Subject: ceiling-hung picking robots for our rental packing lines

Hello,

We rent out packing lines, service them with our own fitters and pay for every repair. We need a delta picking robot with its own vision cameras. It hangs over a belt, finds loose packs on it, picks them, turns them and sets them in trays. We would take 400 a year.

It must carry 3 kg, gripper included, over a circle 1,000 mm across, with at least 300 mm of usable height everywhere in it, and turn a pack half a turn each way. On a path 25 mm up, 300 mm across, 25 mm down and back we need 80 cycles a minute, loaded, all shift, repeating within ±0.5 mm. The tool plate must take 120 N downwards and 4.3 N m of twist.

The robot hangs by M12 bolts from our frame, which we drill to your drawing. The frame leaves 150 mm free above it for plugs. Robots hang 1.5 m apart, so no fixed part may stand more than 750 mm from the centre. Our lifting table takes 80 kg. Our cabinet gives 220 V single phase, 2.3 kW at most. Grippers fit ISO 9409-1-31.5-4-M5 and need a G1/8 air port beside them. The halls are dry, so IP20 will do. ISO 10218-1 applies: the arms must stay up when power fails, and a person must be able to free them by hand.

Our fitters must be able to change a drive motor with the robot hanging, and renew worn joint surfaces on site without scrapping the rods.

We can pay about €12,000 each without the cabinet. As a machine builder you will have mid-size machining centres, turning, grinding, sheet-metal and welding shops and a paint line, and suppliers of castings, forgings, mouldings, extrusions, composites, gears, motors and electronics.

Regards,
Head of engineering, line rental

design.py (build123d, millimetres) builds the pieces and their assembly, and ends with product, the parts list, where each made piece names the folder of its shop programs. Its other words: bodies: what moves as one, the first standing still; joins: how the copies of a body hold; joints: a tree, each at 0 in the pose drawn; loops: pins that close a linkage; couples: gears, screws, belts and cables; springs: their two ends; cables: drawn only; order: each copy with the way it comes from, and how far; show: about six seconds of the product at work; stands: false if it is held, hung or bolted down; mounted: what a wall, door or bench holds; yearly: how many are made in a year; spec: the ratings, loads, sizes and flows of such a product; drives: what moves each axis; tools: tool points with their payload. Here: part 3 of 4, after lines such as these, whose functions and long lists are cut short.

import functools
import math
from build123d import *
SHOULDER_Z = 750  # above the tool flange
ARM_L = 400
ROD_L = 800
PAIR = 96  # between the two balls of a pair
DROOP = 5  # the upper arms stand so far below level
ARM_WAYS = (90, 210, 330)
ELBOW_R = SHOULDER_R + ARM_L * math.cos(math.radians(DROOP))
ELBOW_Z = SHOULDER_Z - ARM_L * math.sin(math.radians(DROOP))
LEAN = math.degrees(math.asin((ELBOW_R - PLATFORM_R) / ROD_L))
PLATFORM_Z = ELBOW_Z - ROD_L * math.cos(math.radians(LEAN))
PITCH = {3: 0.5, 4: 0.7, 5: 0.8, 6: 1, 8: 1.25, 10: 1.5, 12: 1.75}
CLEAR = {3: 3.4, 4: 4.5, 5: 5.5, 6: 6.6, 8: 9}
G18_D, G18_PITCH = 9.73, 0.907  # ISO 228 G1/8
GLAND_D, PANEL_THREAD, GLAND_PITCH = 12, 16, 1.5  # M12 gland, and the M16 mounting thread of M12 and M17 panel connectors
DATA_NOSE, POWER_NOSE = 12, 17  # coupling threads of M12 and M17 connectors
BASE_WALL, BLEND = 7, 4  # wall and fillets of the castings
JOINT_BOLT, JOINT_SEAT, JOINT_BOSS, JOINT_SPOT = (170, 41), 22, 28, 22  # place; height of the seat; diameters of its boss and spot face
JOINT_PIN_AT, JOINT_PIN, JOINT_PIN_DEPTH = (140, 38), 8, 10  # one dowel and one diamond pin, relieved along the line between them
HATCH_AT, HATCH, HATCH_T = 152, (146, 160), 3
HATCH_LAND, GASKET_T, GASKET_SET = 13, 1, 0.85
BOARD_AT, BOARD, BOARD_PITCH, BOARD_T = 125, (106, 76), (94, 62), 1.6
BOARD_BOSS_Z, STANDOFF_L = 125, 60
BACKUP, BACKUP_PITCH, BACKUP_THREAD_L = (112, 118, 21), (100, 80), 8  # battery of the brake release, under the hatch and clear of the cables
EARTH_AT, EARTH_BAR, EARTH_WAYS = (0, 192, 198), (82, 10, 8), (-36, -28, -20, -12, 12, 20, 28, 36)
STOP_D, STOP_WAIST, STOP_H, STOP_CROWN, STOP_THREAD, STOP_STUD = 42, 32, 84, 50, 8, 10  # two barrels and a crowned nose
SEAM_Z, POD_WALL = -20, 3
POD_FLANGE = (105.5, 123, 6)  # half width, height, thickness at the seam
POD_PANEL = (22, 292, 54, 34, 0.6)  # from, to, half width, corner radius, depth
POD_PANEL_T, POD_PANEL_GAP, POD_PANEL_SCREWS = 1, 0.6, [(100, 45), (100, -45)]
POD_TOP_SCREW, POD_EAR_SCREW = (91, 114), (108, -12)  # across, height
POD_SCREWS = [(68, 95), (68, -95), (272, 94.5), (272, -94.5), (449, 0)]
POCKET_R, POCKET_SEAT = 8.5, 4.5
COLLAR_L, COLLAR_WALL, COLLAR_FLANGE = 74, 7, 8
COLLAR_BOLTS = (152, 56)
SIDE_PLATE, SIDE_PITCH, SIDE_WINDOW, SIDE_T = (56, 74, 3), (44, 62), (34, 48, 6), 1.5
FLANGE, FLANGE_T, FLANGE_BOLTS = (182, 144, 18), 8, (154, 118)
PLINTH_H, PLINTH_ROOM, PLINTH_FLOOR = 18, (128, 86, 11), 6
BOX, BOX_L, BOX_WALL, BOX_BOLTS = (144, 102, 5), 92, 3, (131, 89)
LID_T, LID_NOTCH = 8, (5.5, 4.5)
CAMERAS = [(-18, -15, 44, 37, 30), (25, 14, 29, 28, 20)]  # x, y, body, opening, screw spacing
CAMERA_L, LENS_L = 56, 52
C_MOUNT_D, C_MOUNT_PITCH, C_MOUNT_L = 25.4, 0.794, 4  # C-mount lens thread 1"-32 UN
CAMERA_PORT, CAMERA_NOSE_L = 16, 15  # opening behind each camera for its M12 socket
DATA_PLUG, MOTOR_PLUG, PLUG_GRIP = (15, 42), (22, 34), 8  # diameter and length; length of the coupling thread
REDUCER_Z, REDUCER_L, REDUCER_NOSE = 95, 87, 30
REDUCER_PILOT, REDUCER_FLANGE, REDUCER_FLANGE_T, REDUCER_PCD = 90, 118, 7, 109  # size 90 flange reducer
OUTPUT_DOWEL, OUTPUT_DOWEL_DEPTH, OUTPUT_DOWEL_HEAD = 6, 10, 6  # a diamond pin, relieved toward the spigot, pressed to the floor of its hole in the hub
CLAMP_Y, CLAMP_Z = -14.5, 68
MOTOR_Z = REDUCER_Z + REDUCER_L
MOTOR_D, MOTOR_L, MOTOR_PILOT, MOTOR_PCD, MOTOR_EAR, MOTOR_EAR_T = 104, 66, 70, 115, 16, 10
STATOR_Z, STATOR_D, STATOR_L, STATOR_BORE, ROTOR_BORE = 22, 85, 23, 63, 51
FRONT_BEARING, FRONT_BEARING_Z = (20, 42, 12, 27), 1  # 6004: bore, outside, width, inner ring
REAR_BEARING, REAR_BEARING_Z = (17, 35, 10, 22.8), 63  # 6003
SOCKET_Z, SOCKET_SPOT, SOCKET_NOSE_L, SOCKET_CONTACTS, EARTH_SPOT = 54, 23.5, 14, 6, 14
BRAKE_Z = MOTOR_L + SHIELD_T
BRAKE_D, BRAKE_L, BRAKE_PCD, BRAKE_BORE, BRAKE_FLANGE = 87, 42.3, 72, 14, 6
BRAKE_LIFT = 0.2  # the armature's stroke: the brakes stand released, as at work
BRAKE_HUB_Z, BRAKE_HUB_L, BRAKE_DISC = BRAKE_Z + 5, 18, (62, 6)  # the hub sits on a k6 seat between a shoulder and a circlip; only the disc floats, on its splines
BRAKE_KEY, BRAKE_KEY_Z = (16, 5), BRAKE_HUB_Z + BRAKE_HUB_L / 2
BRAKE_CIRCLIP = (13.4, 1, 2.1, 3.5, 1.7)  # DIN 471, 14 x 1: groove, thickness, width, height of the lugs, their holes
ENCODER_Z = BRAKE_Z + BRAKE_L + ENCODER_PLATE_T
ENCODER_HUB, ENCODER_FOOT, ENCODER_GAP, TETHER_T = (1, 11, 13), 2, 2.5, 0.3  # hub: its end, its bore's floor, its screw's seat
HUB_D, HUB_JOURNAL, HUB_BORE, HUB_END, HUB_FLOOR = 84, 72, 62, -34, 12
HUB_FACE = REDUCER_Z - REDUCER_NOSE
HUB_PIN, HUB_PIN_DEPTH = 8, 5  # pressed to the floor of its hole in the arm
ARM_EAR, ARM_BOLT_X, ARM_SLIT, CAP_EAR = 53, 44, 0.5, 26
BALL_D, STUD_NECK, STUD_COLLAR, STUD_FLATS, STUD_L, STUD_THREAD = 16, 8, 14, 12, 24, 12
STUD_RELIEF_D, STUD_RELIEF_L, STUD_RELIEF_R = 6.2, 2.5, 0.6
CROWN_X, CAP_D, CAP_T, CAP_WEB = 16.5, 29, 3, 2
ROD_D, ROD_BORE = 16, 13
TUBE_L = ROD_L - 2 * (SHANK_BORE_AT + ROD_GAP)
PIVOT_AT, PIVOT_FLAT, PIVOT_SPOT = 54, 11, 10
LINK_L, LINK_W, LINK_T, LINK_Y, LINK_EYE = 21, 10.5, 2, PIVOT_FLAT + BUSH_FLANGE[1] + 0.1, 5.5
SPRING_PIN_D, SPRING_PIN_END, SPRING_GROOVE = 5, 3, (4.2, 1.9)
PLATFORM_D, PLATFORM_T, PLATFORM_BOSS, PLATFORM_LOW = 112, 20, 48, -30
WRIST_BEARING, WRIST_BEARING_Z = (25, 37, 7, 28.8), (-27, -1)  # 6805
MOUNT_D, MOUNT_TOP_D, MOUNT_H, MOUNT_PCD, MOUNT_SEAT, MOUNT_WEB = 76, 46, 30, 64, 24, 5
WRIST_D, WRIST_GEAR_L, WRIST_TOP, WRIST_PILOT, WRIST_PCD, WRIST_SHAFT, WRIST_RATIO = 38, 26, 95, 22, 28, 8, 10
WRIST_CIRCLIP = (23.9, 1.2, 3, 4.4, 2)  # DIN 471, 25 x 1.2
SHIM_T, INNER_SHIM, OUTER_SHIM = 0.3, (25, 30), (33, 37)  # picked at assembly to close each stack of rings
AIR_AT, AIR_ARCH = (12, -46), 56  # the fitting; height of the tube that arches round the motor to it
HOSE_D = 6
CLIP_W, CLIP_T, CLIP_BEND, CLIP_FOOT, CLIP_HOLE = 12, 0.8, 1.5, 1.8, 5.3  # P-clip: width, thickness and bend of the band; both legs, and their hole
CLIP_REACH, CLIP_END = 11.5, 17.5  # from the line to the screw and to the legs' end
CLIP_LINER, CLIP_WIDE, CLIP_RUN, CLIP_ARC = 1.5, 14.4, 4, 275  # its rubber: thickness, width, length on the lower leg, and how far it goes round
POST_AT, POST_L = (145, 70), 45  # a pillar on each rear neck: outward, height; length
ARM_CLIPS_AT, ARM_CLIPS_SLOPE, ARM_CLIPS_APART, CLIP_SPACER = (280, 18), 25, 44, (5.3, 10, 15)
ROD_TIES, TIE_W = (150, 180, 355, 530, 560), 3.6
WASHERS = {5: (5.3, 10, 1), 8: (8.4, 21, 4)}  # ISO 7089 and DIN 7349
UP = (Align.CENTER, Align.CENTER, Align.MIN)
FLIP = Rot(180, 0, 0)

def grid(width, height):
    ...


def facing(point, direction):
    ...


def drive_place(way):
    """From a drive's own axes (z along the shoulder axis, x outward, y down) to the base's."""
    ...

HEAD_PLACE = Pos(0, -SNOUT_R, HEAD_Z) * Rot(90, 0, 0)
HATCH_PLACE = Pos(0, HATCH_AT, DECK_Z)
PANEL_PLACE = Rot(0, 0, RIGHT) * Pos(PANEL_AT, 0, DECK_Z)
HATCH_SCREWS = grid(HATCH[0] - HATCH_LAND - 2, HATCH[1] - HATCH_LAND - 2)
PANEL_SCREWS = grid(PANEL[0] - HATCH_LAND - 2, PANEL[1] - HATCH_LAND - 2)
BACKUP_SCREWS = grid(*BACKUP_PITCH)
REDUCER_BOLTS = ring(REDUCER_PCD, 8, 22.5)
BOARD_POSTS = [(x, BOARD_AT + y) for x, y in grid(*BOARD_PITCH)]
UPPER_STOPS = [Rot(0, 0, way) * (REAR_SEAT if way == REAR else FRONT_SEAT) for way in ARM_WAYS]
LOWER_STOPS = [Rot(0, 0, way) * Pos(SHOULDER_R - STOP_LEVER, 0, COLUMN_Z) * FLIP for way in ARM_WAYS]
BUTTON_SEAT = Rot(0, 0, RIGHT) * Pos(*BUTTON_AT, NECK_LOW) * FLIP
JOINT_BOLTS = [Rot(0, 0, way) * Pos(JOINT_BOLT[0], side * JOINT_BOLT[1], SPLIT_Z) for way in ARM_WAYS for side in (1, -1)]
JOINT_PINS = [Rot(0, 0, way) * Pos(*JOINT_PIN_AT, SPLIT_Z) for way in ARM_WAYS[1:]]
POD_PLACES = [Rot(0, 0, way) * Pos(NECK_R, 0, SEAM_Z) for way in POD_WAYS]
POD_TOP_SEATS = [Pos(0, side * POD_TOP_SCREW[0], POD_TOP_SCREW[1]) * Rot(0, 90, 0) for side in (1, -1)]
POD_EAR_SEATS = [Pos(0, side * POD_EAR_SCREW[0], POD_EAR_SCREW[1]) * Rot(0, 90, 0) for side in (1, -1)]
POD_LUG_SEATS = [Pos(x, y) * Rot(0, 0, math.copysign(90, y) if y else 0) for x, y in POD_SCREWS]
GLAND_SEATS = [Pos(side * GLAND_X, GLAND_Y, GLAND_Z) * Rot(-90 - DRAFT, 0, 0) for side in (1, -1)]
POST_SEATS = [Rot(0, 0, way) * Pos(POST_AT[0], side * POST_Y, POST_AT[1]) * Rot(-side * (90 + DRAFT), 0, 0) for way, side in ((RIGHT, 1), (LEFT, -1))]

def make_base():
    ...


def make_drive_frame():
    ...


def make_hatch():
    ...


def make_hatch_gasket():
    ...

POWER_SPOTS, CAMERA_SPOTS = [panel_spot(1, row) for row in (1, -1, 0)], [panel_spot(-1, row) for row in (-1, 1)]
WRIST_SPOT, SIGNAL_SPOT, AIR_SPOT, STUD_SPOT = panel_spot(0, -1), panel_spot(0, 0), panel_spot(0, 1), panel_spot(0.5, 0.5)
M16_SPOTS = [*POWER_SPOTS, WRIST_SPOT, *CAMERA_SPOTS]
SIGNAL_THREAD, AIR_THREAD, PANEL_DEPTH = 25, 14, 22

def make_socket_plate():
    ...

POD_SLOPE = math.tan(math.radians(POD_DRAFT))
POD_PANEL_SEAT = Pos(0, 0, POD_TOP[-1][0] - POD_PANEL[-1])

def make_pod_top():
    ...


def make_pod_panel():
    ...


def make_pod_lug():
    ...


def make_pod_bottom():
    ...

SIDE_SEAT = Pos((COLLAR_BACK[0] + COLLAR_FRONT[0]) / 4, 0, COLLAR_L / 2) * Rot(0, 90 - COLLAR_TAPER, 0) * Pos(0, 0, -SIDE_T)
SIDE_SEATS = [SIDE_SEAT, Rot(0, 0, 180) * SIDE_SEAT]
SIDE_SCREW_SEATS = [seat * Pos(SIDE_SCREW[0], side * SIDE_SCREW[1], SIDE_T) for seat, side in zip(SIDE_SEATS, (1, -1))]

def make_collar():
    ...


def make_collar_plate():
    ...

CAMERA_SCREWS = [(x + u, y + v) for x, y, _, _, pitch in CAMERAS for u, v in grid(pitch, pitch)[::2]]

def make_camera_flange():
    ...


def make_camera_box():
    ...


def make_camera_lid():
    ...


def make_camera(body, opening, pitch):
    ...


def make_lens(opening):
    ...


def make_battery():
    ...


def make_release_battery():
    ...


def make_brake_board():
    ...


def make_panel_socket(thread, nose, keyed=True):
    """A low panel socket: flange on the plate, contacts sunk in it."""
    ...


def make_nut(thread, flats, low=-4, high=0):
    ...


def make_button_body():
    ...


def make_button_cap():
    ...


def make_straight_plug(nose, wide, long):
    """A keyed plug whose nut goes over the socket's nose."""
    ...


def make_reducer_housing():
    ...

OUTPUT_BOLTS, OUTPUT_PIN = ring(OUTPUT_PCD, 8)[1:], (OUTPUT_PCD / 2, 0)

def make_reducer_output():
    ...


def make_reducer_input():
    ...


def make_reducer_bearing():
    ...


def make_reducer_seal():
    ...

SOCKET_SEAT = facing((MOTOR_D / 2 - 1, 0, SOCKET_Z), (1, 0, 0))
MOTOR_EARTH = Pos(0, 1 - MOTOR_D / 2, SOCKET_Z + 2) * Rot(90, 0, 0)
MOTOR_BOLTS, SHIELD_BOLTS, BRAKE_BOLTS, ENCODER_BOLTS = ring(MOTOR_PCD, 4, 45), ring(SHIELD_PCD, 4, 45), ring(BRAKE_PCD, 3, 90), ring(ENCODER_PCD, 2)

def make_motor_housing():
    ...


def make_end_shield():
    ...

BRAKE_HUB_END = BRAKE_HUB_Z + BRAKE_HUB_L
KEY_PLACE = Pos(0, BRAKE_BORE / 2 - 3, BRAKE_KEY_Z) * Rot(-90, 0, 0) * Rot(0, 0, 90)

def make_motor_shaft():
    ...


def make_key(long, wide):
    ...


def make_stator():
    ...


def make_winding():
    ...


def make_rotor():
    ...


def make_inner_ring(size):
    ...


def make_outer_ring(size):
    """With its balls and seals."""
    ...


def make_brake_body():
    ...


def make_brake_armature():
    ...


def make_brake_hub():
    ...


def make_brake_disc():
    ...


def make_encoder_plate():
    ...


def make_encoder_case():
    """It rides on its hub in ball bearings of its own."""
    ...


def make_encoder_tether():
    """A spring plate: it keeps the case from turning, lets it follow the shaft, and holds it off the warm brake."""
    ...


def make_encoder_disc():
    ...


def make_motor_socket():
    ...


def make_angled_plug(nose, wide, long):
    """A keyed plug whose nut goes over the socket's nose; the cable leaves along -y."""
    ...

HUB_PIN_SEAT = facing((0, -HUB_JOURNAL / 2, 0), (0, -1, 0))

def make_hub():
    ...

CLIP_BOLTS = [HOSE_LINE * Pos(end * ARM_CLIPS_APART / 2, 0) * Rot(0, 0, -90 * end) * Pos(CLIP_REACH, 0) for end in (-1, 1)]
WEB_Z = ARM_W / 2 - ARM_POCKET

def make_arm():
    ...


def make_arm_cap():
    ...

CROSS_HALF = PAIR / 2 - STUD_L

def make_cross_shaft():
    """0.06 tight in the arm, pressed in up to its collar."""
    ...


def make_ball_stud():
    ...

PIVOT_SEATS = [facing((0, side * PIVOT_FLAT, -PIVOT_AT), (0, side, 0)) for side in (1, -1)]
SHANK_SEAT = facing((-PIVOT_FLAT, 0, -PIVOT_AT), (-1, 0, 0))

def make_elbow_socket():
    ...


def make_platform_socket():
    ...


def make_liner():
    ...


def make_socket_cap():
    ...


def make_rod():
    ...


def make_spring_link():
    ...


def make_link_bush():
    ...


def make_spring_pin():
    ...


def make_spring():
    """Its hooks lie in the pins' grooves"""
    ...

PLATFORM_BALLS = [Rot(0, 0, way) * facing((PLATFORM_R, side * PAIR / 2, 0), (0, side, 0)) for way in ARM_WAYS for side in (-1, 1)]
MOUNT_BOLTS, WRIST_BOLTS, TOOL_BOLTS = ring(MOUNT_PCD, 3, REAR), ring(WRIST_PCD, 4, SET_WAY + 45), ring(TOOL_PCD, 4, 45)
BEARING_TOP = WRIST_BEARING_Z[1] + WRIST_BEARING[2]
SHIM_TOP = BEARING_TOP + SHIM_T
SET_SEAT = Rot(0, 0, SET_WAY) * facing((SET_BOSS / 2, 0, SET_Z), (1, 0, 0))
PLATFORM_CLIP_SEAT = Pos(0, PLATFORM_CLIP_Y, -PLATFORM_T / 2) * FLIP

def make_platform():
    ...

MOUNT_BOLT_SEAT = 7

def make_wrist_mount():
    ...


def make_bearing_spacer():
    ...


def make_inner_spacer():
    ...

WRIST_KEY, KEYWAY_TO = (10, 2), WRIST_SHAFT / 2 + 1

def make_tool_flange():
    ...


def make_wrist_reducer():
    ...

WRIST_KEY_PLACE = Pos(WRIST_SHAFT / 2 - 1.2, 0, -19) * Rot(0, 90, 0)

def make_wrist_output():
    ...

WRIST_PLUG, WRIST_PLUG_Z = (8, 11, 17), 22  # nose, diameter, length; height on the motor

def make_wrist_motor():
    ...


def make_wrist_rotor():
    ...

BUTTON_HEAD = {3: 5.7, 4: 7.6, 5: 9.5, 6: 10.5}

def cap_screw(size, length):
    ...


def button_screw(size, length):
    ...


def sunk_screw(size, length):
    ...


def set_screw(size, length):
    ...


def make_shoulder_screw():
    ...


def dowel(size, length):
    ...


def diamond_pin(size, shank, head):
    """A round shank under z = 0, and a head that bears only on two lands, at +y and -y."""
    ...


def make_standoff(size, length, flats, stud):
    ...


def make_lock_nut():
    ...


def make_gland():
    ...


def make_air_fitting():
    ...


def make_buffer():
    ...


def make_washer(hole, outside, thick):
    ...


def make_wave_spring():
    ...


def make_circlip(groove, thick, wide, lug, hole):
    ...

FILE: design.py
def make_rod_tie():
    """Round a rod and the cable that lies along its +y side."""
    with BuildPart() as tie:
        for grow, mode in ((1, Mode.ADD), (0, Mode.SUBTRACT)):
            with BuildSketch():
                Circle(ROD_D / 2 + grow)
                with Locations((0, (ROD_D + HOSE_D) / 4 + 0.1)):
                    SlotCenterToCenter((ROD_D + HOSE_D) / 2 + 0.2, HOSE_D + 0.4 + 2 * grow, rotation=90)
            extrude(amount=TIE_W, mode=mode)
    return tie.part


def make_clip_band():
    r, b = HOSE_D / 2 + CLIP_LINER + CLIP_T / 2, CLIP_BEND + CLIP_T / 2  # to the middle of the band: the loop, the upper leg's bend
    zl, zu = r + CLIP_T / 2, 1.5 * CLIP_T + 0.2
    fall = math.asin((zl - zu - b) / (r + b))
    xb = (r + b) * math.cos(fall)
    deg = math.degrees(fall)
    with BuildPart() as band:
        with BuildLine(Plane.XZ) as path:
            Line((CLIP_END, CLIP_T / 2), (0, CLIP_T / 2))
            CenterArc((0, zl), r, -90, -270 - deg)
            CenterArc((xb, zu + b), b, 180 - deg, 90 + deg)
            Line((xb, zu), (CLIP_END, zu))
        with BuildSketch(Plane(origin=(CLIP_END, 0, CLIP_T / 2), x_dir=(0, 1, 0), z_dir=(-1, 0, 0))):
            Rectangle(CLIP_W, CLIP_T)
        sweep(path=path.line)
        with Locations((CLIP_REACH, 0)):
            Cylinder(CLIP_HOLE / 2, 10, mode=Mode.SUBTRACT)
        fillet(band.edges().filter_by(Axis.Z).group_by(Axis.X)[-1], 0.4 * CLIP_W)  # the legs' rounded ends
    return band.part


def make_clip_liner():
    r = HOSE_D / 2 + CLIP_LINER  # the band's inside
    zl = r + CLIP_T
    with BuildPart() as liner:
        with BuildSketch(Plane.YZ) as channel:  # a channel that grips the band's edges
            with Locations((0, (CLIP_T + CLIP_LINER - 0.8) / 2)):
                Rectangle(CLIP_WIDE, CLIP_T + CLIP_LINER + 0.8)
            with Locations((0, CLIP_T / 2)):
                Rectangle(CLIP_W + 0.1, CLIP_T + 0.1, mode=Mode.SUBTRACT)
            with Locations((0, -0.5)):
                Rectangle(CLIP_W - 4, 1.2, mode=Mode.SUBTRACT)
        extrude(amount=CLIP_RUN)
        revolve(channel.sketch, axis=Axis((0, 0, zl), (0, 1, 0)), revolution_arc=CLIP_ARC)
        split(bisect_by=Plane.XY)  # the screw presses the lips flat on the face below
    return liner.part


LOCK_WASHER, TERMINAL_T = (5.3, 10, 0.6), 1  # DIN 6798 A, its teeth pressed flat


def make_ring_terminal():
    with BuildPart() as terminal:
        Cylinder(5, TERMINAL_T, align=UP)
        Box(12, 4, TERMINAL_T, align=(Align.MIN, Align.CENTER, Align.MIN))
        with Locations(facing((9, 0, 2.5), (1, 0, 0))):
            Cylinder(2.5, 9, align=UP)
        Cylinder(2.65, TERMINAL_T, align=UP, mode=Mode.SUBTRACT)
    return terminal.part


def make_earth_bar():
    with BuildPart() as bar:
        Box(*EARTH_BAR, align=UP)
        with Locations(*[(x, 0, EARTH_BAR[2]) for x in EARTH_WAYS]):
            Cylinder(2.75, 3, align=UP)  # clamping screws
        with Locations(*[Pos(x, 0, EARTH_BAR[2] / 2) * Rot(90, 0, 0) for x in EARTH_WAYS]):
            Cylinder(2, EARTH_BAR[1], mode=Mode.SUBTRACT)
        Cylinder(CLEAR[5] / 2, EARTH_BAR[2], align=UP, mode=Mode.SUBTRACT)
    return bar.part


# ---- Where the pieces stand ----

BASE = Pos(0, 0, SHOULDER_Z)
HEAD = BASE * HEAD_PLACE
CAMERA_FLANGE = HEAD * Pos(0, 0, COLLAR_L)
LID = CAMERA_FLANGE * Pos(0, 0, PLINTH_H + BOX_L)
PANEL_TOP, HATCH_TOP = BASE * PANEL_PLACE, BASE * HATCH_PLACE
BACKUP_PLACE = HATCH_TOP * Pos(0, 0, -HATCH_T)

DIAMOND_PLACE = BASE * Location(Plane(JOINT_PINS[1].position, x_dir=JOINT_PINS[1].position - JOINT_PINS[0].position, z_dir=(0, 0, -1)))
BOARD_PLACE = BASE * Pos(0, BOARD_AT, BOARD_BOSS_Z + STANDOFF_L)
PANEL_BACK, BUTTON = PANEL_TOP * Pos(0, 0, -HATCH_T), BASE * BUTTON_SEAT
WRIST_OUTLET, AIR_OUTLET = (BASE * seat for seat in GLAND_SEATS)
OUTLET_PLUG = WRIST_OUTLET * Pos(0, 0, SOCKET_NOSE_L - PLUG_GRIP) * Rot(0, 0, 180)
CAMERA_PLUGS = [CAMERA_FLANGE * Pos(x, y, PLINTH_FLOOR - CAMERA_NOSE_L + PLUG_GRIP) * FLIP for x, y, *_ in CAMERAS]
PODS = [BASE * pod for pod in POD_PLACES]
DRIVES = [BASE * drive_place(way) for way in ARM_WAYS]
REDUCERS = [drive * Pos(0, 0, REDUCER_Z) for drive in DRIVES]
MOTORS = [drive * Pos(0, 0, MOTOR_Z) for drive in DRIVES]
BAR_PLACE, PLATE_EARTH, MOTOR_EARTHS = BASE * Pos(*EARTH_AT), PANEL_BACK * Pos(STUD_SPOT) * FLIP, [motor * MOTOR_EARTH for motor in MOTORS]
MOTOR_PLUG_X = SOCKET_SEAT.position.X + SOCKET_NOSE_L - PLUG_GRIP
HUBS = [drive * Rot(0, 0, DROOP) for drive in DRIVES]
ARMS = [hub * FLIP for hub in HUBS]
PLATFORM = Pos(0, 0, PLATFORM_Z)
WRIST = PLATFORM * Pos(0, 0, MOUNT_SEAT)
WRIST_MOTOR = WRIST * Pos(0, 0, WRIST_GEAR_L)
BALLS = [Rot(0, 0, way) * facing((ELBOW_R, side * PAIR / 2, ELBOW_Z), (0, side, 0)) for way in ARM_WAYS for side in (-1, 1)] + [PLATFORM * ball for ball in PLATFORM_BALLS]
RODS = [Rot(0, 0, way) * Pos(ELBOW_R, side * PAIR / 2, ELBOW_Z) * Rot(0, LEAN, 0) * Rot(0, 0, -90 * side) for way in ARM_WAYS for side in (-1, 1)]
SOCKETS = RODS + [rod * Pos(0, 0, -ROD_L) * FLIP for rod in RODS]
CROWNS = [rod * Pos(-CROWN_X, 0, 0) * Rot(0, -90, 0) for rod in RODS]
TIED_RODS = [RODS[0] * Rot(0, 0, 180), RODS[1]]  # +y looks away from the middle
WRIST_PLUG_PLACE = WRIST_MOTOR * Pos(0, WRIST_D / 2 + 0.5, WRIST_PLUG_Z) * Rot(-90, 0, 180)
ON_WASHER, ON_CLIP = Pos(0, 0, WASHERS[5][2]), Pos(0, 0, CLIP_FOOT)
POST_CLIPS = [BASE * seat * Pos(0, 0, POST_L) for seat in POST_SEATS]
ARM_SPACERS = [ARMS[0] * bolt * turn * Pos(0, 0, WEB_Z) for turn in (Rot(0, 0, 0), FLIP) for bolt in CLIP_BOLTS]
ARM_CLIPS = [at * Pos(0, 0, CLIP_SPACER[2]) for at in ARM_SPACERS]
PLATFORM_CLIPS = [PLATFORM * PLATFORM_CLIP_SEAT * stack for stack in (Pos(0, 0, 0), ON_CLIP * ON_WASHER * Rot(0, 0, 180))]  # the tube's, then the cable's
CLIPS = POST_CLIPS + ARM_CLIPS + PLATFORM_CLIPS

if __name__ == "__main__":
    pod_top, pod_bottom, lug, pod_screw = make_pod_top(), make_pod_bottom(), make_pod_lug(), cap_screw(4, 12)
    root_screw, ear_screw, lid_screw, plate_screw = button_screw(5, 12), button_screw(4, 10), sunk_screw(4, 10), button_screw(3, 6)
    collar_plate, standoff, buffer, pod_panel = make_collar_plate(), make_standoff(3, STANDOFF_L, 5.5, 6), make_buffer(), make_pod_panel()
    m17_socket, camera_plug, tether, wave_spring, bush = make_panel_socket(PANEL_THREAD, POWER_NOSE), make_straight_plug(DATA_NOSE, *DATA_PLUG), make_encoder_tether(), make_wave_spring(), make_link_bush()
    m12_socket, m16_nut, terminal, lock_washer = make_panel_socket(PANEL_THREAD, PANEL_THREAD), make_nut(PANEL_THREAD, 20), make_ring_terminal(), make_washer(*LOCK_WASHER)
    housing, output, sun, taper_bearing, seal = make_reducer_housing(), make_reducer_output(), make_reducer_input(), make_reducer_bearing(), make_reducer_seal()
    motor_housing, shield, shaft, stator, winding, rotor = make_motor_housing(), make_end_shield(), make_motor_shaft(), make_stator(), make_winding(), make_rotor()
    front_inner, front_outer, rear_inner, rear_outer = make_inner_ring(FRONT_BEARING), make_outer_ring(FRONT_BEARING), make_inner_ring(REAR_BEARING), make_outer_ring(REAR_BEARING)
    brake_body, armature, brake_disc, brake_key = make_brake_body(), make_brake_armature(), make_brake_disc(), make_key(*BRAKE_KEY)
    brake_hub, brake_circlip, frame_washer = make_brake_hub(), make_circlip(*BRAKE_CIRCLIP), make_washer(*WASHERS[8])
    clip_band, clip_liner, clip_washer, clip_spacer, clip_post = make_clip_band(), make_clip_liner(), make_washer(*WASHERS[5]), make_washer(*CLIP_SPACER), make_standoff(5, POST_L, 8, BASE_WALL)
    m5x10, m5x55, lock_nut = cap_screw(5, 10), cap_screw(5, 55), make_lock_nut()
    encoder_plate, encoder_case, encoder_disc, motor_socket, motor_plug = make_encoder_plate(), make_encoder_case(), make_encoder_disc(), make_motor_socket(), make_angled_plug(POWER_NOSE, *MOTOR_PLUG)
    hub, arm, arm_cap, cross_shaft, stud = make_hub(), make_arm(), make_arm_cap(), make_cross_shaft(), make_ball_stud()
    rod, elbow_socket, platform_socket, liner, socket_cap = make_rod(), make_elbow_socket(), make_platform_socket(), make_liner(), make_socket_cap()
    link, spring_pin, spring, shoulder_screw, rod_tie = make_spring_link(), make_spring_pin(), make_spring(), make_shoulder_screw(), make_rod_tie()
    wrist_inner, wrist_outer, output_dowel, hub_dowel, plug = make_inner_ring(WRIST_BEARING), make_outer_ring(WRIST_BEARING), diamond_pin(OUTPUT_DOWEL, OUTPUT_DOWEL_DEPTH, OUTPUT_DOWEL_HEAD), dowel(HUB_PIN, 10), set_screw(10, 10)
    m3x6, m3x10, m4x12, m4x16, m4x20, m4x25, m4x55 = (cap_screw(*size) for size in ((3, 6), (3, 10), (4, 12), (4, 16), (4, 20), (4, 25), (4, 55)))
    m5x12, m5x16, m6x20, m8x40, m8x45, cap_button = cap_screw(5, 12), cap_screw(5, 16), cap_screw(6, 20), cap_screw(8, 40), cap_screw(8, 45), button_screw(6, 8)
    m3x5, m3x8, panel_screw, m3_nut = cap_screw(3, 5), cap_screw(3, 8), button_screw(3, 8), make_nut(3, 5.5, 0, 2.4)
    assembly = Compound(children=[
        BASE * make_base(),  # Base-1
        BASE * make_drive_frame(),  # Drive frame-1
        *[BASE * at * Pos(0, 0, -JOINT_SEAT) * FLIP * frame_washer for at in JOINT_BOLTS],  # Frame washer
        *[BASE * at * Pos(0, 0, -JOINT_SEAT - WASHERS[8][2]) * FLIP * m8x45 for at in JOINT_BOLTS],  # Frame screw
        BASE * JOINT_PINS[0] * Pos(0, 0, JOINT_PIN_DEPTH) * FLIP * dowel(JOINT_PIN, 2 * JOINT_PIN_DEPTH),  # Frame dowel-1
        DIAMOND_PLACE * diamond_pin(JOINT_PIN, JOINT_PIN_DEPTH, JOINT_PIN_DEPTH),  # Frame diamond pin-1
        HATCH_TOP * Pos(0, 0, -HATCH_T) * make_hatch(),  # Hatch-1
        HATCH_TOP * Pos(0, 0, -HATCH_T - GASKET_SET) * make_hatch_gasket(),  # Hatch gasket-1
        *[HATCH_TOP * Pos(x, y) * lid_screw for x, y in HATCH_SCREWS],  # Hatch screw
        BACKUP_PLACE * make_release_battery(),  # Release battery-1
        *[HATCH_TOP * Pos(x, y) * lid_screw for x, y in BACKUP_SCREWS],  # Release battery screw
        PANEL_TOP * Pos(0, 0, -HATCH_T) * make_socket_plate(),  # Socket plate-1
        *[PANEL_TOP * Pos(x, y) * lid_screw for x, y in PANEL_SCREWS],  # Socket plate screw
        *[PANEL_TOP * Pos(spot) * m17_socket for spot in POWER_SPOTS],  # Power socket
        PANEL_TOP * Pos(WRIST_SPOT) * m17_socket,  # Wrist socket-1
        *[PANEL_TOP * Pos(spot) * m12_socket for spot in CAMERA_SPOTS],  # Camera socket
        PANEL_TOP * Pos(SIGNAL_SPOT) * make_panel_socket(SIGNAL_THREAD, SIGNAL_THREAD),  # Signal socket-1
        PANEL_TOP * Pos(AIR_SPOT) * make_panel_socket(AIR_THREAD, AIR_THREAD, keyed=False),  # Air inlet-1
        BUTTON * make_button_body(),  # Release switch-1
        BUTTON * make_button_cap(),  # Release button-1
        *[PANEL_BACK * Pos(spot) * m16_nut for spot in M16_SPOTS],  # Socket nut
        PANEL_BACK * Pos(SIGNAL_SPOT) * make_nut(SIGNAL_THREAD, 29),  # Signal socket nut-1
        PANEL_BACK * Pos(AIR_SPOT) * make_nut(AIR_THREAD, 18),  # Air inlet nut-1
        BUTTON * Pos(0, 0, 2 - BASE_WALL) * make_nut(PANEL_THREAD + 0.08, 18, -5, -2),  # Release switch nut-1
        *[at * lock_washer for at in (*MOTOR_EARTHS, PLATE_EARTH, BAR_PLACE)],  # Earth washer
        *[at * Pos(0, 0, LOCK_WASHER[2]) * terminal for at in (*MOTOR_EARTHS, PLATE_EARTH)],  # Earth terminal
        *[at * Pos(0, 0, LOCK_WASHER[2] + TERMINAL_T) * m5x10 for at in MOTOR_EARTHS],  # Earth screw
        BAR_PLACE * Pos(0, 0, LOCK_WASHER[2]) * make_earth_bar(),  # Earth bar-1
        BAR_PLACE * Pos(0, 0, LOCK_WASHER[2] + EARTH_BAR[2]) * m5x16,  # Earth bar screw-1
        PANEL_TOP * Pos(STUD_SPOT) * root_screw,  # Earth stud-1
        PLATE_EARTH * Pos(0, 0, LOCK_WASHER[2] + TERMINAL_T) * make_nut(5, 8, 0, 4.7),  # Earth nut-1
        *[BASE * Pos(x, y, BOARD_BOSS_Z) * standoff for x, y in BOARD_POSTS],  # Standoff
        BOARD_PLACE * make_brake_board(),  # Brake board-1
        *[BOARD_PLACE * Pos(x, y, BOARD_T) * m3x6 for x, y in grid(*BOARD_PITCH)],  # Board screw
        WRIST_OUTLET * motor_socket,  # Wrist outlet-1
        OUTLET_PLUG * motor_plug,  # Outlet plug-1
        AIR_OUTLET * make_gland(),  # Gland-1
        *[BASE * seat * buffer for seat in UPPER_STOPS + LOWER_STOPS],  # Buffer
        HEAD * make_collar(),  # Collar-1
        *[HEAD * Pos(x, y, COLLAR_FLANGE) * m6x20 for x, y in grid(*COLLAR_BOLTS)],  # Collar screw
        *[HEAD * seat * collar_plate for seat in SIDE_SEATS],  # Collar plate
        *[HEAD * seat * Pos(x, y, SIDE_T) * plate_screw for seat in SIDE_SEATS for x, y in grid(*SIDE_PITCH)],  # Collar plate screw
        *[HEAD * seat * plate_screw for seat in SIDE_SCREW_SEATS],  # Collar side screw
        CAMERA_FLANGE * make_camera_flange(),  # Camera flange-1
        *[CAMERA_FLANGE * Pos(x, y, FLANGE_T - 4) * m5x12 for x, y in grid(*FLANGE_BOLTS)],  # Flange screw
        CAMERA_FLANGE * Pos(0, 0, PLINTH_H) * make_camera_box(),  # Camera box-1
        *[CAMERA_FLANGE * Pos(x, y, 4.5) * FLIP * m4x25 for x, y in grid(*BOX_BOLTS)],  # Box screw
        LID * make_camera_lid(),  # Camera lid-1
        *[LID * Pos(x, y, LID_T - LID_NOTCH[1]) * m4x12 for x, y in grid(*BOX_BOLTS)],  # Lid screw
        CAMERA_FLANGE * Pos(*CAMERAS[0][:2], PLINTH_FLOOR) * make_camera(*CAMERAS[0][2:]),  # Colour camera-1
        CAMERA_FLANGE * Pos(*CAMERAS[0][:2], PLINTH_FLOOR + CAMERA_L) * make_lens(CAMERAS[0][3]),  # Colour lens-1
        CAMERA_FLANGE * Pos(*CAMERAS[1][:2], PLINTH_FLOOR) * make_camera(*CAMERAS[1][2:]),  # Depth camera-1
        CAMERA_FLANGE * Pos(*CAMERAS[1][:2], PLINTH_FLOOR + CAMERA_L) * make_lens(CAMERAS[1][3]),  # Depth lens-1
        *[CAMERA_FLANGE * Pos(x, y) * FLIP * m3x10 for x, y in CAMERA_SCREWS],  # Camera screw
        *[at * camera_plug for at in CAMERA_PLUGS],  # Camera plug
        HEAD * SIDE_SEAT * make_battery(),  # Encoder battery-1
        *[pod * pod_top for pod in PODS],  # Pod top
        *[pod * pod_bottom for pod in PODS],  # Pod bottom
        *[pod * POD_PANEL_SEAT * pod_panel for pod in PODS],  # Pod panel
        *[pod * POD_PANEL_SEAT * Pos(x, y, POD_PANEL_T) * panel_screw for pod in PODS for x, y in POD_PANEL_SCREWS],  # Panel screw
        *[pod * POD_PANEL_SEAT * Pos(x, y, POD_PANEL[-1] - POD_WALL) * FLIP * m3_nut for pod in PODS for x, y in POD_PANEL_SCREWS],  # Panel nut
        *[pod * seat * lug for pod in PODS for seat in POD_LUG_SEATS],  # Pod lug
        *[pod * Pos(x, y, -POCKET_SEAT) * FLIP * pod_screw for pod in PODS for x, y in POD_SCREWS],  # Pod screw
        *[pod * seat * Pos(0, 0, POD_FLANGE[2] - (POD_TOP_SCREW[1] - BUTTON_HEAD[5] / 2) * POD_SLOPE) * root_screw for pod in PODS for seat in POD_TOP_SEATS],  # Root screw
        *[pod * seat * Pos(0, 0, 3.35) * ear_screw for pod in PODS for seat in POD_EAR_SEATS],  # Ear screw
        *[at * housing for at in REDUCERS],  # Reducer housing
        *[at * Rot(0, 0, DROOP) * output for at in REDUCERS],  # Reducer output
        *[at * sun for at in REDUCERS],  # Reducer input
        *[at * turn * taper_bearing for at in REDUCERS for turn in (Rot(0, 0, 0), FLIP)],  # Reducer bearing
        *[at * seal for at in REDUCERS],  # Reducer seal
        *[at * facing((4, CLAMP_Y, CLAMP_Z), (1, 0, 0)) * m5x16 for at in REDUCERS],  # Clamp screw
        *[at * facing((43, CLAMP_Y, CLAMP_Z), (1, 0, 0)) * plug for at in REDUCERS],  # Clamp plug
        *[at * Pos(x, y, REDUCER_FLANGE_T) * m5x16 for at in REDUCERS for x, y in REDUCER_BOLTS],  # Reducer screw
        *[at * motor_housing for at in MOTORS],  # Motor housing
        *[at * Pos(x, y, MOTOR_EAR_T) * m6x20 for at in MOTORS for x, y in MOTOR_BOLTS],  # Motor screw
        *[at * Pos(0, 0, STATOR_Z) * stator for at in MOTORS],  # Motor stator
        *[at * end * winding for at in MOTORS for end in (Pos(0, 0, STATOR_Z) * FLIP, Pos(0, 0, STATOR_Z + STATOR_L))],  # Motor winding
        *[at * Pos(0, 0, STATOR_Z - 2) * rotor for at in MOTORS],  # Motor rotor
        *[at * shaft for at in MOTORS],  # Motor shaft
        *[at * Pos(0, 0, FRONT_BEARING_Z) * front_inner for at in MOTORS],  # Front bearing inner
        *[at * Pos(0, 0, FRONT_BEARING_Z) * front_outer for at in MOTORS],  # Front bearing outer
        *[at * Pos(0, 0, REAR_BEARING_Z) * rear_inner for at in MOTORS],  # Rear bearing inner
        *[at * Pos(0, 0, REAR_BEARING_Z) * rear_outer for at in MOTORS],  # Rear bearing outer
        *[at * Pos(0, 0, REAR_BEARING_Z + REAR_BEARING[2]) * wave_spring for at in MOTORS],  # Wave washer
        *[at * Pos(0, 0, MOTOR_L) * shield for at in MOTORS],  # End shield
        *[at * Pos(x, y, BRAKE_Z) * m4x20 for at in MOTORS for x, y in SHIELD_BOLTS],  # Shield screw
        *[at * Pos(0, 0, BRAKE_Z) * brake_body for at in MOTORS],  # Brake body
        *[at * Pos(0, 0, BRAKE_Z + BRAKE_LIFT) * armature for at in MOTORS],  # Brake armature
        *[at * Pos(0, 0, BRAKE_Z + BRAKE_FLANGE + BRAKE_LIFT / 2) * brake_disc for at in MOTORS],  # Brake disc
        *[at * Pos(0, 0, BRAKE_HUB_Z) * brake_hub for at in MOTORS],  # Brake hub
        *[at * Pos(0, 0, BRAKE_HUB_END) * brake_circlip for at in MOTORS],  # Brake circlip
        *[at * KEY_PLACE * brake_key for at in MOTORS],  # Brake key
        *[at * Pos(0, 0, BRAKE_Z + BRAKE_L) * encoder_plate for at in MOTORS],  # Encoder plate
        *[at * Pos(x, y, ENCODER_Z) * m4x55 for at in MOTORS for x, y in BRAKE_BOLTS],  # Brake screw
        *[at * Pos(0, 0, ENCODER_Z) * encoder_case for at in MOTORS],  # Encoder case
        *[at * Pos(0, 0, ENCODER_Z) * encoder_disc for at in MOTORS],  # Encoder disc
        *[at * Pos(0, 0, ENCODER_Z) * tether for at in MOTORS],  # Encoder tether
        *[at * Pos(x, y, ENCODER_Z + ENCODER_FOOT) * m3x5 for at in MOTORS for x, y in ENCODER_BOLTS],  # Encoder screw
        *[at * Pos(0, 0, ENCODER_Z + ENCODER_HUB[2]) * m3x8 for at in MOTORS],  # Encoder hub screw
        *[at * SOCKET_SEAT * motor_socket for at in MOTORS],  # Motor socket
        *[at * Pos(MOTOR_PLUG_X, 0, SOCKET_Z) * Rot(0, 90, 0) * motor_plug for at in MOTORS],  # Motor plug
        *[at * hub for at in HUBS],  # Hub
        *[at * Pos(x, y, HUB_FACE - HUB_FLOOR) * FLIP * m6x20 for at in HUBS for x, y in OUTPUT_BOLTS],  # Hub screw
        *[at * Pos(*OUTPUT_PIN, HUB_FACE) * output_dowel for at in HUBS],  # Output dowel
        *[at * HUB_PIN_SEAT * Pos(0, 0, HUB_PIN_DEPTH) * FLIP * hub_dowel for at in HUBS],  # Hub dowel
        *[at * arm for at in ARMS],  # Upper arm
        *[at * arm_cap for at in ARMS],  # Arm cap
        *[at * facing((side * ARM_BOLT_X, -CAP_EAR, 0), (0, -1, 0)) * m8x40 for at in ARMS for side in (1, -1)],  # Arm screw
        *[at * Pos(ARM_L, 0, 0) * cross_shaft for at in ARMS],  # Cross shaft
        *[at * stud for at in BALLS],  # Ball stud
        *[at * Pos(0, 0, -(ROD_L + TUBE_L) / 2) * rod for at in RODS],  # Rod
        *[at * elbow_socket for at in SOCKETS[:6]],  # Elbow socket
        *[at * platform_socket for at in SOCKETS[6:]],  # Platform socket
        *[at * Rot(0, 90, 0) * liner for at in SOCKETS],  # Liner
        *[at * socket_cap for at in CROWNS],  # Socket cap
        *[at * Pos(0, 0, CAP_WEB) * cap_button for at in CROWNS],  # Cap screw
        *[at * Pos(0, side * LINK_Y, -PIVOT_AT) * Rot(-90 * side, 0, 0) * link for at in SOCKETS for side in (1, -1)],  # Spring link
        *[at * Pos(0, side * LINK_Y, -PIVOT_AT) * Rot(-90 * side, 0, 0) * bush for at in SOCKETS for side in (1, -1)],  # Link bush
        *[at * seat * shoulder_screw for at in SOCKETS for seat in PIVOT_SEATS],  # Link screw
        *[at * SHANK_SEAT * m3x5 for at in SOCKETS],  # Shank screw
        *[at * Pos(LINK_L, 0, -PIVOT_AT) * Rot(90, 0, 0) * spring_pin for at in SOCKETS],  # Spring pin
        *[at * Pos(LINK_L + SPRING_PIN_D / 2, 0, -PIVOT_AT) * Rot(0, 90, 0) * spring for at in SOCKETS[::2]],  # Spring
        *[at * Pos(0, 0, -down) * rod_tie for at in TIED_RODS for down in ROD_TIES],  # Cable tie
        *[at * Pos(-CLIP_REACH, 0) * clip_band for at in CLIPS],  # Clip band
        *[at * Pos(-CLIP_REACH, 0) * clip_liner for at in CLIPS],  # Clip liner
        *[at * ON_CLIP * clip_washer for at in CLIPS],  # Clip washer
        *[BASE * seat * clip_post for seat in POST_SEATS],  # Clip post
        *[at * ON_CLIP * ON_WASHER * m5x10 for at in POST_CLIPS],  # Post screw
        *[at * clip_spacer for at in ARM_SPACERS],  # Clip spacer
        *[at * ON_CLIP * ON_WASHER * m5x55 for at in ARM_CLIPS[:2]],  # Clip bolt
        *[at * ON_CLIP * ON_WASHER * lock_nut for at in ARM_CLIPS[2:]],  # Clip nut
        PLATFORM_CLIPS[1] * ON_CLIP * ON_WASHER * m5x16,  # Clip screw-1
        PLATFORM * make_platform(),  # Platform-1
        *[PLATFORM * Pos(0, 0, z) * wrist_inner for z in WRIST_BEARING_Z],  # Wrist bearing inner
        *[PLATFORM * Pos(0, 0, z) * wrist_outer for z in WRIST_BEARING_Z],  # Wrist bearing outer
        PLATFORM * Pos(0, 0, WRIST_BEARING_Z[0] + WRIST_BEARING[2]) * make_bearing_spacer(),  # Bearing spacer-1
        PLATFORM * Pos(0, 0, WRIST_BEARING_Z[0] + WRIST_BEARING[2]) * make_inner_spacer(),  # Inner spacer-1
        PLATFORM * make_tool_flange(),  # Tool flange-1
        PLATFORM * Pos(0, 0, BEARING_TOP) * make_washer(*INNER_SHIM, SHIM_T),  # Inner shim-1
        PLATFORM * Pos(0, 0, BEARING_TOP) * make_washer(*OUTER_SHIM, SHIM_T),  # Outer shim-1
        PLATFORM * Pos(0, 0, SHIM_TOP) * make_circlip(*WRIST_CIRCLIP),  # Circlip-1
        PLATFORM * SET_SEAT * set_screw(4, 6),  # Set screw-1
        PLATFORM * Pos(0, 0, PLATFORM_T / 2) * make_wrist_mount(),  # Wrist mount-1
        *[PLATFORM * Pos(x, y, PLATFORM_T / 2 + MOUNT_BOLT_SEAT) * m4x16 for x, y in MOUNT_BOLTS],  # Mount screw
        WRIST * make_wrist_reducer(),  # Wrist reducer-1
        WRIST * make_wrist_output(),  # Wrist output-1
        WRIST * WRIST_KEY_PLACE * make_key(*WRIST_KEY),  # Wrist key-1
        *[WRIST * Pos(x, y, -MOUNT_WEB) * FLIP * m3x10 for x, y in WRIST_BOLTS],  # Wrist screw
        WRIST_MOTOR * make_wrist_motor(),  # Wrist motor-1
        WRIST_MOTOR * make_wrist_rotor(),  # Wrist rotor-1
        WRIST_PLUG_PLACE * make_angled_plug(*WRIST_PLUG),  # Wrist plug-1
        PLATFORM * Pos(*AIR_AT, PLATFORM_T / 2) * make_air_fitting(),  # Air fitting-1
    ])


# ---- The product ----

X, Y, Z = (1, 0, 0), (0, 1, 0), (0, 0, 1)


def point(place, x=0, y=0, z=0):
    return [round(v, 4) for v in (place * Pos(x, y, z)).position]


def way(place, direction=Z, sense=1):
    return [round(sense * v, 6) for v in (place * Pos(*direction)).position - place.position]


def some(name, count, k=0):
    """The copies of the k-th set of count."""
    return [f"{name}-{k * count + n + 1}" for n in range(count)]


def each(k, *names):
    return [f"{name}-{k + 1}" for name in names]


def put(copies, place=None, direction=Z, sense=1, travel=60):
    return {"put": copies} if place is None else {"put": copies, "from": way(place, direction, sense), "travel": travel}


def made(folder, material, finish, **more):
    return {"folder": folder, "material": material, "finish": finish, **more}


def bought(name, finish, grams, *threads, material="steel"):
    return {"bought": name, "finish": finish, "material": material, "grams": grams, "threads": list(threads)}

def thread(size, start, end, male=False, pitch=None):
    return {"male": male, "d": size, "pitch": pitch or PITCH[size], "from": list(start), "to": list(end)}


def panel_socket(name, size, grams):
    return bought(name, "nickel", grams, thread(size, (0, 0, 0), (0, 0, -16), True, GLAND_PITCH), material="brass")


def panel_nut(size, grams):
    return bought(f"brass lock nut M{size} x 1.5", "nickel", grams, thread(size, (0, 0, 0), (0, 0, -4), pitch=GLAND_PITCH), material="brass")


AL, SHEET, WHITE, BLACK = "aluminium 6061-T6", "aluminium 5052-H32", "white paint", "#151515 anodised"
REDUCER = "planetary reducer, flange output, size 90, 20 to 1, 3 arcmin, 130 N m, three times that in an emergency stop"
SERVO = "frameless servo motor 85 x 23, bore 51, 750 W, 2.4 N m, 3000 rpm, 220 V winding with a PTC thermistor as thermal protector"
BRAKE = "spring-applied brake 4 N m, 24 V, 87 x 42.3 with flange, floating disc on a splined hub, bore 14 H7 with keyway"
ENCODER = "multi-turn absolute encoder 40 mm with its own ball races and tether, blind hollow shaft 8, 23 bit, 5 V"
WRIST_SERVO = "brushless servo motor 38 mm, 50 W, 48 V, with multi-turn absolute encoder (3.6 V backup input) and planetary reducer 10 to 1"
P_CLIP = "P-clip 6 mm, band 12 wide, rubber-lined steel, M5"
RELEASE = "panel push button 16 mm, momentary, flush, 3 A"
COLOUR_CAMERA, DEPTH_CAMERA = "GigE colour camera with 8 mm lens, PoE 48 V 3 W", "GigE depth camera with lens, PoE 48 V 4 W"
POWER_PINS, WRIST_PINS = "6 + PE, 630 V 14 A", "3 + 5 + PE, 60 V 14 A"
WALL_THREADS = [thread(PANEL_THREAD, (0, 0, 0), (0, 0, -7), True, GLAND_PITCH), thread(POWER_NOSE, (0, 0, 5), (0, 0, SOCKET_NOSE_L), True, 1)]
PLUG_THREADS = {nose: thread(nose, (0, 0, 0), (0, 0, PLUG_GRIP), pitch=1) for nose in (DATA_NOSE, POWER_NOSE)}
CAMERA_MOUNT = thread(C_MOUNT_D, (0, 0, CAMERA_L), (0, 0, CAMERA_L - C_MOUNT_L - 2), pitch=C_MOUNT_PITCH)
CAMERA_THREADS = [[CAMERA_MOUNT, thread(DATA_NOSE, (0, 0, -5), (0, 0, -CAMERA_NOSE_L), True, 1), *[thread(3, (x, y, 0), (x, y, 6)) for x, y in grid(pitch, pitch)[::2]]] for *_, pitch in CAMERAS]
LENS_MOUNT = thread(C_MOUNT_D, (0, 0, 0), (0, 0, -C_MOUNT_L), True, C_MOUNT_PITCH)
SCREWS = {"Board screw": "ISO4762 M3x6", "Collar screw": "ISO4762 M6x20", "Camera screw": "ISO4762 M3x10", "Box screw": "ISO4762 M4x25", "Flange screw": "ISO4762 M5x12",
          "Lid screw": "ISO4762 M4x12", "Clamp screw": "ISO4762 M5x16", "Clamp plug": "ISO4026 M10x10", "Reducer screw": "ISO4762 M5x16", "Motor screw": "ISO4762 M6x20", "Shield screw": "ISO4762 M4x20",
          "Brake screw": "ISO4762 M4x55", "Encoder screw": "ISO4762 M3x5", "Hub screw": "ISO4762 M6x20", "Arm screw": "ISO4762 M8x40", "Wrist screw": "ISO4762 M3x10",
          "Set screw": "ISO4026 M4x6", "Encoder hub screw": "ISO4762 M3x8", "Shank screw": "ISO4762 M3x5", "Post screw": "ISO4762 M5x10", "Clip bolt": "ISO4762 M5x55", "Clip screw": "ISO4762 M5x16",
          "Clip nut": "ISO7040 M5", "Clip washer": "ISO7089 M5"}
BRIGHT_SCREWS = {"Hatch screw": "ISO10642 M4x10", "Release battery screw": "ISO10642 M4x10", "Socket plate screw": "ISO10642 M4x10", "Collar plate screw": "ISO7380 M3x6", "Pod screw": "ISO4762 M4x12", "Root screw": "ISO7380 M5x12",
                 "Ear screw": "ISO7380 M4x10", "Cap screw": "ISO7380 M6x8", "Earth screw": "ISO4762 M5x10", "Earth stud": "ISO7380 M5x12", "Earth nut": "ISO4032 M5", "Frame screw": "ISO4762 M8x45",
                 "Earth bar screw": "ISO4762 M5x16", "Mount screw": "ISO4762 M4x16", "Panel screw": "ISO7380 M3x8", "Panel nut": "ISO4032 M3", "Collar side screw": "ISO7380 M3x6"}

PIECES = {
    "Base": made("base", "aluminium A356", WHITE),  # the castings are used as cast, not T6
    "Drive frame": made("drive_frame", "aluminium A356", WHITE),
    "Hatch": made("hatch", SHEET, WHITE),
    "Hatch gasket": made("hatch_gasket", "rubber EPDM", "black rubber"),
    "Socket plate": made("socket_plate", SHEET, WHITE),
    "Brake board": made("brake_board", "FR4", "green"),
    "Collar": made("collar", "aluminium A356", WHITE),
    "Collar plate": made("collar_plate", SHEET, WHITE),
    "Camera flange": made("camera_flange", AL, BLACK),
    "Camera box": made("camera_box", "aluminium 6063-T6", BLACK),
    "Camera lid": made("camera_lid", AL, BLACK),
    "Pod top": made("pod_top", "ABS", "white plastic"),
    "Pod bottom": made("pod_bottom", "ABS", "black plastic"),
    "Pod panel": made("pod_panel", SHEET, WHITE),
    "Pod lug": made("pod_lug", AL, "aluminium"),
    "Motor housing": made("motor_housing", AL, BLACK),
    "End shield": made("end_shield", AL, BLACK),
    "Motor shaft": made("motor_shaft", "alloy steel 42CrMo4", "bright steel"),
    "Encoder plate": made("encoder_plate", SHEET, "aluminium"),
    "Hub": made("hub", AL, BLACK),
    "Upper arm": made("upper_arm", AL, BLACK),
    "Arm cap": made("arm_cap", AL, BLACK),
    "Cross shaft": made("cross_shaft", "aluminium 7075-T6", BLACK, threads=[thread(8, (0, 0, side * CROSS_HALF), (0, 0, side * (CROSS_HALF - 14))) for side in (1, -1)]),
    "Ball stud": made("ball_stud", "stainless steel 420", "polished stainless steel", threads=[thread(8, (0, 0, -STUD_L - STUD_RELIEF_L), (0, 0, -STUD_L - STUD_THREAD), True)]),
    "Elbow socket": made("elbow_socket", AL, BLACK),
    "Platform socket": made("platform_socket", AL, BLACK),
    "Liner": made("liner", "acetal (POM)", "white plastic"),
    "Socket cap": made("socket_cap", "stainless steel 303", "polished stainless steel"),
    "Spring link": made("spring_link", "mild steel S235", "blackened steel"),
    "Spring pin": made("spring_pin", "stainless steel 303", "stainless steel"),
    "Spring": made("spring", "stainless steel 304", "stainless steel"),
    "Platform": made("platform", AL, BLACK, threads=[thread(8, point(ball, z=-STUD_L), point(ball, z=-STUD_L - 14)) for ball in PLATFORM_BALLS]),
    "Bearing spacer": made("bearing_spacer", AL, "aluminium"),
    "Inner spacer": made("inner_spacer", AL, "aluminium"),
    "Wrist mount": made("wrist_mount", AL, BLACK),
    "Tool flange": made("tool_flange", "aluminium 7075-T6", BLACK),
    "Reducer housing": bought(REDUCER, "blackened steel", 1750, *[thread(6, (x, y, REDUCER_L), (x, y, REDUCER_L - 13)) for x, y in MOTOR_BOLTS], thread(10, (45, CLAMP_Y, CLAMP_Z), (26, CLAMP_Y, CLAMP_Z))),
    "Reducer output": bought(REDUCER, "bright steel", 1200, *[thread(6, (x, y, -REDUCER_NOSE), (x, y, 12 - REDUCER_NOSE)) for x, y in OUTPUT_BOLTS]),
    "Reducer input": bought(REDUCER, "bright steel", 200, thread(5, (-0.75, CLAMP_Y, CLAMP_Z), (-13, CLAMP_Y, CLAMP_Z))),
    "Reducer bearing": bought(REDUCER, "chrome", 250),  # preloaded taper rollers, 55 x 80 x 16
    "Reducer seal": bought(REDUCER, "black rubber", 10, material="rubber NBR"),
    "Motor stator": bought(SERVO, "steel", 290, material="laminated silicon steel"),
    "Motor winding": bought(SERVO, "copper", 85, material="copper, potted"),
    "Motor rotor": bought(SERVO, "nickel", 191, material="steel ring with neodymium magnets"),
    "Front bearing inner": {"bought": "BEARING 6004"}, "Front bearing outer": {"bought": "BEARING 6004"},
    "Rear bearing inner": {"bought": "BEARING 6003"}, "Rear bearing outer": {"bought": "BEARING 6003"},
    "Wrist bearing inner": {"bought": "BEARING 6805"}, "Wrist bearing outer": {"bought": "BEARING 6805"},
    "Brake body": bought(BRAKE, "zinc steel", 876), "Brake armature": bought(BRAKE, "grey steel", 207), "Brake disc": bought(BRAKE, "black", 44), "Brake hub": bought(BRAKE, "bright steel", 36),
    "Brake circlip": bought("shaft circlip DIN 471 14 x 1, groove 13.4 x 1.1", "blackened steel", 0.65, material="spring steel"),
    "Brake key": bought("parallel key DIN6885 A 5 x 5 x 16, steel C45", "bright steel", 2.9, material="steel C45"),
    "Encoder case": bought(ENCODER, "black plastic", 30, material="PBT-GF30"), "Encoder disc": bought(ENCODER, "bright steel", 15),
    "Encoder tether": bought(ENCODER, "stainless steel", 2, material="stainless spring steel 301"),
    "Wave washer": bought("wave washer for a 35 bore, 34.8 x 30.6, free height 3.7, 90 N at 2", "blackened steel", 1.5, material="spring steel"),
    "Motor socket": bought(f"M17 screw-in power connector, {POWER_PINS}, PE on its shell", "nickel", 28, *WALL_THREADS, material="brass"),
    "Motor plug": bought(f"M17 angled cable socket, {POWER_PINS}", "black plastic", 45, PLUG_THREADS[POWER_NOSE], material="PA6"),
    "Wrist outlet": bought(f"M17 screw-in hybrid connector, {WRIST_PINS}", "nickel", 28, *WALL_THREADS, material="brass"),
    "Outlet plug": bought(f"M17 angled hybrid cable plug, {WRIST_PINS}", "black plastic", 45, PLUG_THREADS[POWER_NOSE], material="PA6"),
    "Camera plug": bought("M12 X-coded straight cable plug, 8 pins", "black plastic", 15, PLUG_THREADS[DATA_NOSE], material="PA6"),
    "Hub dowel": {"bought": "ISO2338 8x10"}, "Frame dowel": {"bought": "ISO2338 8x20"},
    "Output dowel": bought("diamond locating pin, head 6 f7 x 6, shank 6 m6 x 10, hardened steel", "bright steel", 2.9),
    "Frame diamond pin": bought("diamond locating pin, head 8 f7 x 10, shank 8 m6 x 10, hardened steel", "bright steel", 6),
    "Rod": bought(f"carbon fibre tube 16 x 13, cut to {TUBE_L:g}", "#151515 plastic", 72, material="carbon fibre"),
    "Link screw": bought("shoulder screw 4 x 4, M3, 12.9", "blackened steel", 1.5, thread(3, (0, 0, 0), (0, 0, -7), True)),
    "Link bush": bought("flanged plain bush 4 x 5.5 x 3, flange 9.5, plastic", "dark grey plastic", 0.1, material="PA6"),
    "Cable tie": bought("black cable tie 3.6 x 100, closed and trimmed", "black plastic", 0.5, material="PA6"),
    "Clip band": bought(P_CLIP, "zinc steel", 4.4), "Clip liner": bought(P_CLIP, "black rubber", 0.7, material="rubber EPDM"),
    "Clip spacer": bought("aluminium round spacer M5 x 15, plain, outside 10", "aluminium", 2.3, material="aluminium"),
    "Clip post": bought(f"hexagon spacer pillar M5 x {POST_L}, male and female", "zinc steel", 19, thread(5, (0, 0, 0), (0, 0, -BASE_WALL), True), thread(5, (0, 0, POST_L), (0, 0, POST_L - 10))),
    "Earth terminal": bought("crimp ring terminal M5, 2.5 mm2, tinned", "tin", 1.5, material="copper"),
    "Earth bar": bought("brass earth terminal bar 10 x 8, eight ways to 6 mm2", "brass", 52, material="brass"),
    "Circlip": bought("shaft circlip DIN 471 25 x 1.2, groove 23.9 x 1.3", "blackened steel", 1.9, material="spring steel"),
    "Wrist reducer": bought(WRIST_SERVO, BLACK, 110, *[thread(3, (x, y, 0), (x, y, 7)) for x, y in WRIST_BOLTS]),
    "Wrist output": bought(WRIST_SERVO, "bright steel", 55), "Wrist motor": bought(WRIST_SERVO, BLACK, 210), "Wrist rotor": bought(WRIST_SERVO, "nickel", 55),
    "Wrist key": bought("parallel key DIN6885 A 2 x 2 x 10, steel C45", "bright steel", 0.3, material="steel C45"),
    "Wrist plug": bought("keyed angled push-pull plug for power and encoder, 60 V 5 A", "black plastic", 9, material="PA6"),
    "Air fitting": bought("push-in pneumatic fitting G1/8, 6 mm tube, straight, 10 bar", "nickel", 14, thread(G18_D, (0, 0, 0), (0, 0, -6), True, G18_PITCH), material="brass"),
    "Power socket": panel_socket(f"M17 panel power connector, {POWER_PINS}, PE on its shell", PANEL_THREAD, 28),
    "Wrist socket": panel_socket(f"M17 hybrid panel connector, {WRIST_PINS}", PANEL_THREAD, 28),
    "Camera socket": panel_socket("M12 X-coded panel connector, 8 pins", PANEL_THREAD, 22),
    "Signal socket": panel_socket("M23 panel connector, 19 pins, 150 V 8 A", SIGNAL_THREAD, 60),
    "Air inlet": panel_socket("push-in bulkhead union, 6 mm tube, 10 bar", AIR_THREAD, 18),
    "Socket nut": panel_nut(PANEL_THREAD, 5), "Signal socket nut": panel_nut(SIGNAL_THREAD, 8), "Air inlet nut": panel_nut(AIR_THREAD, 4),
    "Release switch": bought(RELEASE, "stainless steel", 13.7, thread(PANEL_THREAD, (0, 0, 0), (0, 0, -15), True, 1), material="stainless steel 304"),
    "Release button": bought(RELEASE, "stainless steel", 2.3, material="stainless steel 304"),
    "Release battery": bought("nickel-metal hydride battery 24 V 1.1 Ah, 20 cells 17 x 28.5 and a fuse in a box 112 x 118 x 21 with four M4 inserts and a plug-in lead", "black plastic", 500,
                              *[thread(4, (x, y, 0), (x, y, -BACKUP_THREAD_L)) for x, y in BACKUP_SCREWS], material="ABS"),
    "Release switch nut": bought(RELEASE, "nickel", 2.4, thread(PANEL_THREAD, (0, 0, -2), (0, 0, -5), pitch=1), material="brass"),
    "Frame washer": bought("heavy plain washer DIN 7349 8.4 x 21 x 4", "stainless steel", 9.2, material="stainless steel 304"),
    "Earth washer": bought("serrated lock washer DIN 6798 A 5.3", "stainless steel", 0.3, material="stainless steel 304"),
    "Inner shim": bought("shim ring 25 x 30 x 0.3", "bright steel", 0.5), "Outer shim": bought("shim ring 33 x 37 x 0.3", "bright steel", 0.5),
    "Standoff": bought("hexagon spacer pillar M3 x 60, male and female", "brass", 13, thread(3, (0, 0, 0), (0, 0, -6), True), thread(3, (0, 0, STANDOFF_L), (0, 0, STANDOFF_L - 6)), material="brass"),
    "Gland": bought("cable gland M12 x 1.5, for 3.5 to 7 mm", "black plastic", 5, thread(GLAND_D, (0, 0, 0), (0, 0, -7), True, GLAND_PITCH), material="PA6"),
    "Buffer": bought("two-stage polyester elastomer stop buffer 42 x 84, stroke 40, 200 J at 6.3 kN, with steel stud M8 x 10", "#e4e2da plastic", 90, thread(STOP_THREAD, (0, 0, 0), (0, 0, -STOP_STUD), True)),
    "Colour camera": bought(COLOUR_CAMERA, BLACK, 130, *CAMERA_THREADS[0], material="aluminium"),
    "Colour lens": bought(COLOUR_CAMERA, "#08080c plastic", 90, LENS_MOUNT, material="aluminium"),
    "Depth camera": bought(DEPTH_CAMERA, BLACK, 80, *CAMERA_THREADS[1], material="aluminium"),
    "Depth lens": bought(DEPTH_CAMERA, "#08080c plastic", 50, LENS_MOUNT, material="aluminium"),
    "Encoder battery": bought("self-adhesive encoder backup battery box with lid and diode, for a plug-in primary cell of 3.6 V 2 Ah", "black plastic", 25, material="ABS"),
    **{name: {"bought": size} for name, size in SCREWS.items()},
    **{name: {"bought": size, "finish": "stainless steel"} for name, size in BRIGHT_SCREWS.items()},
}

# Each shoulder has its whole range while the platform stays in the work space, 1,000 across and from 600 to 940 under the shoulders.
BODIES, JOINTS, JOINS, COUPLES, LOOPS, SPRINGS, MOTOR_DRIVES = {"base": []}, [], [], [], [], [], []
FRAME_PINS = each(0, "Frame dowel", "Frame diamond pin")
JOINS += [[copy, "Base-1", "press"] for copy in FRAME_PINS]
ORDER = [put(["Base-1"]), put(FRAME_PINS, BASE, Z, -1),
         {"group": "frame", "steps": [put(["Drive frame-1"]), put(each(0, "Release switch", "Release button"), BUTTON), put(["Release switch nut-1"], BASE, travel=200)]},
         put(["@frame"], BASE, Z, -1), put(some("Frame washer", 6), BASE, Z, -1, 200), put(some("Frame screw", 6), BASE, Z, -1, 200)]
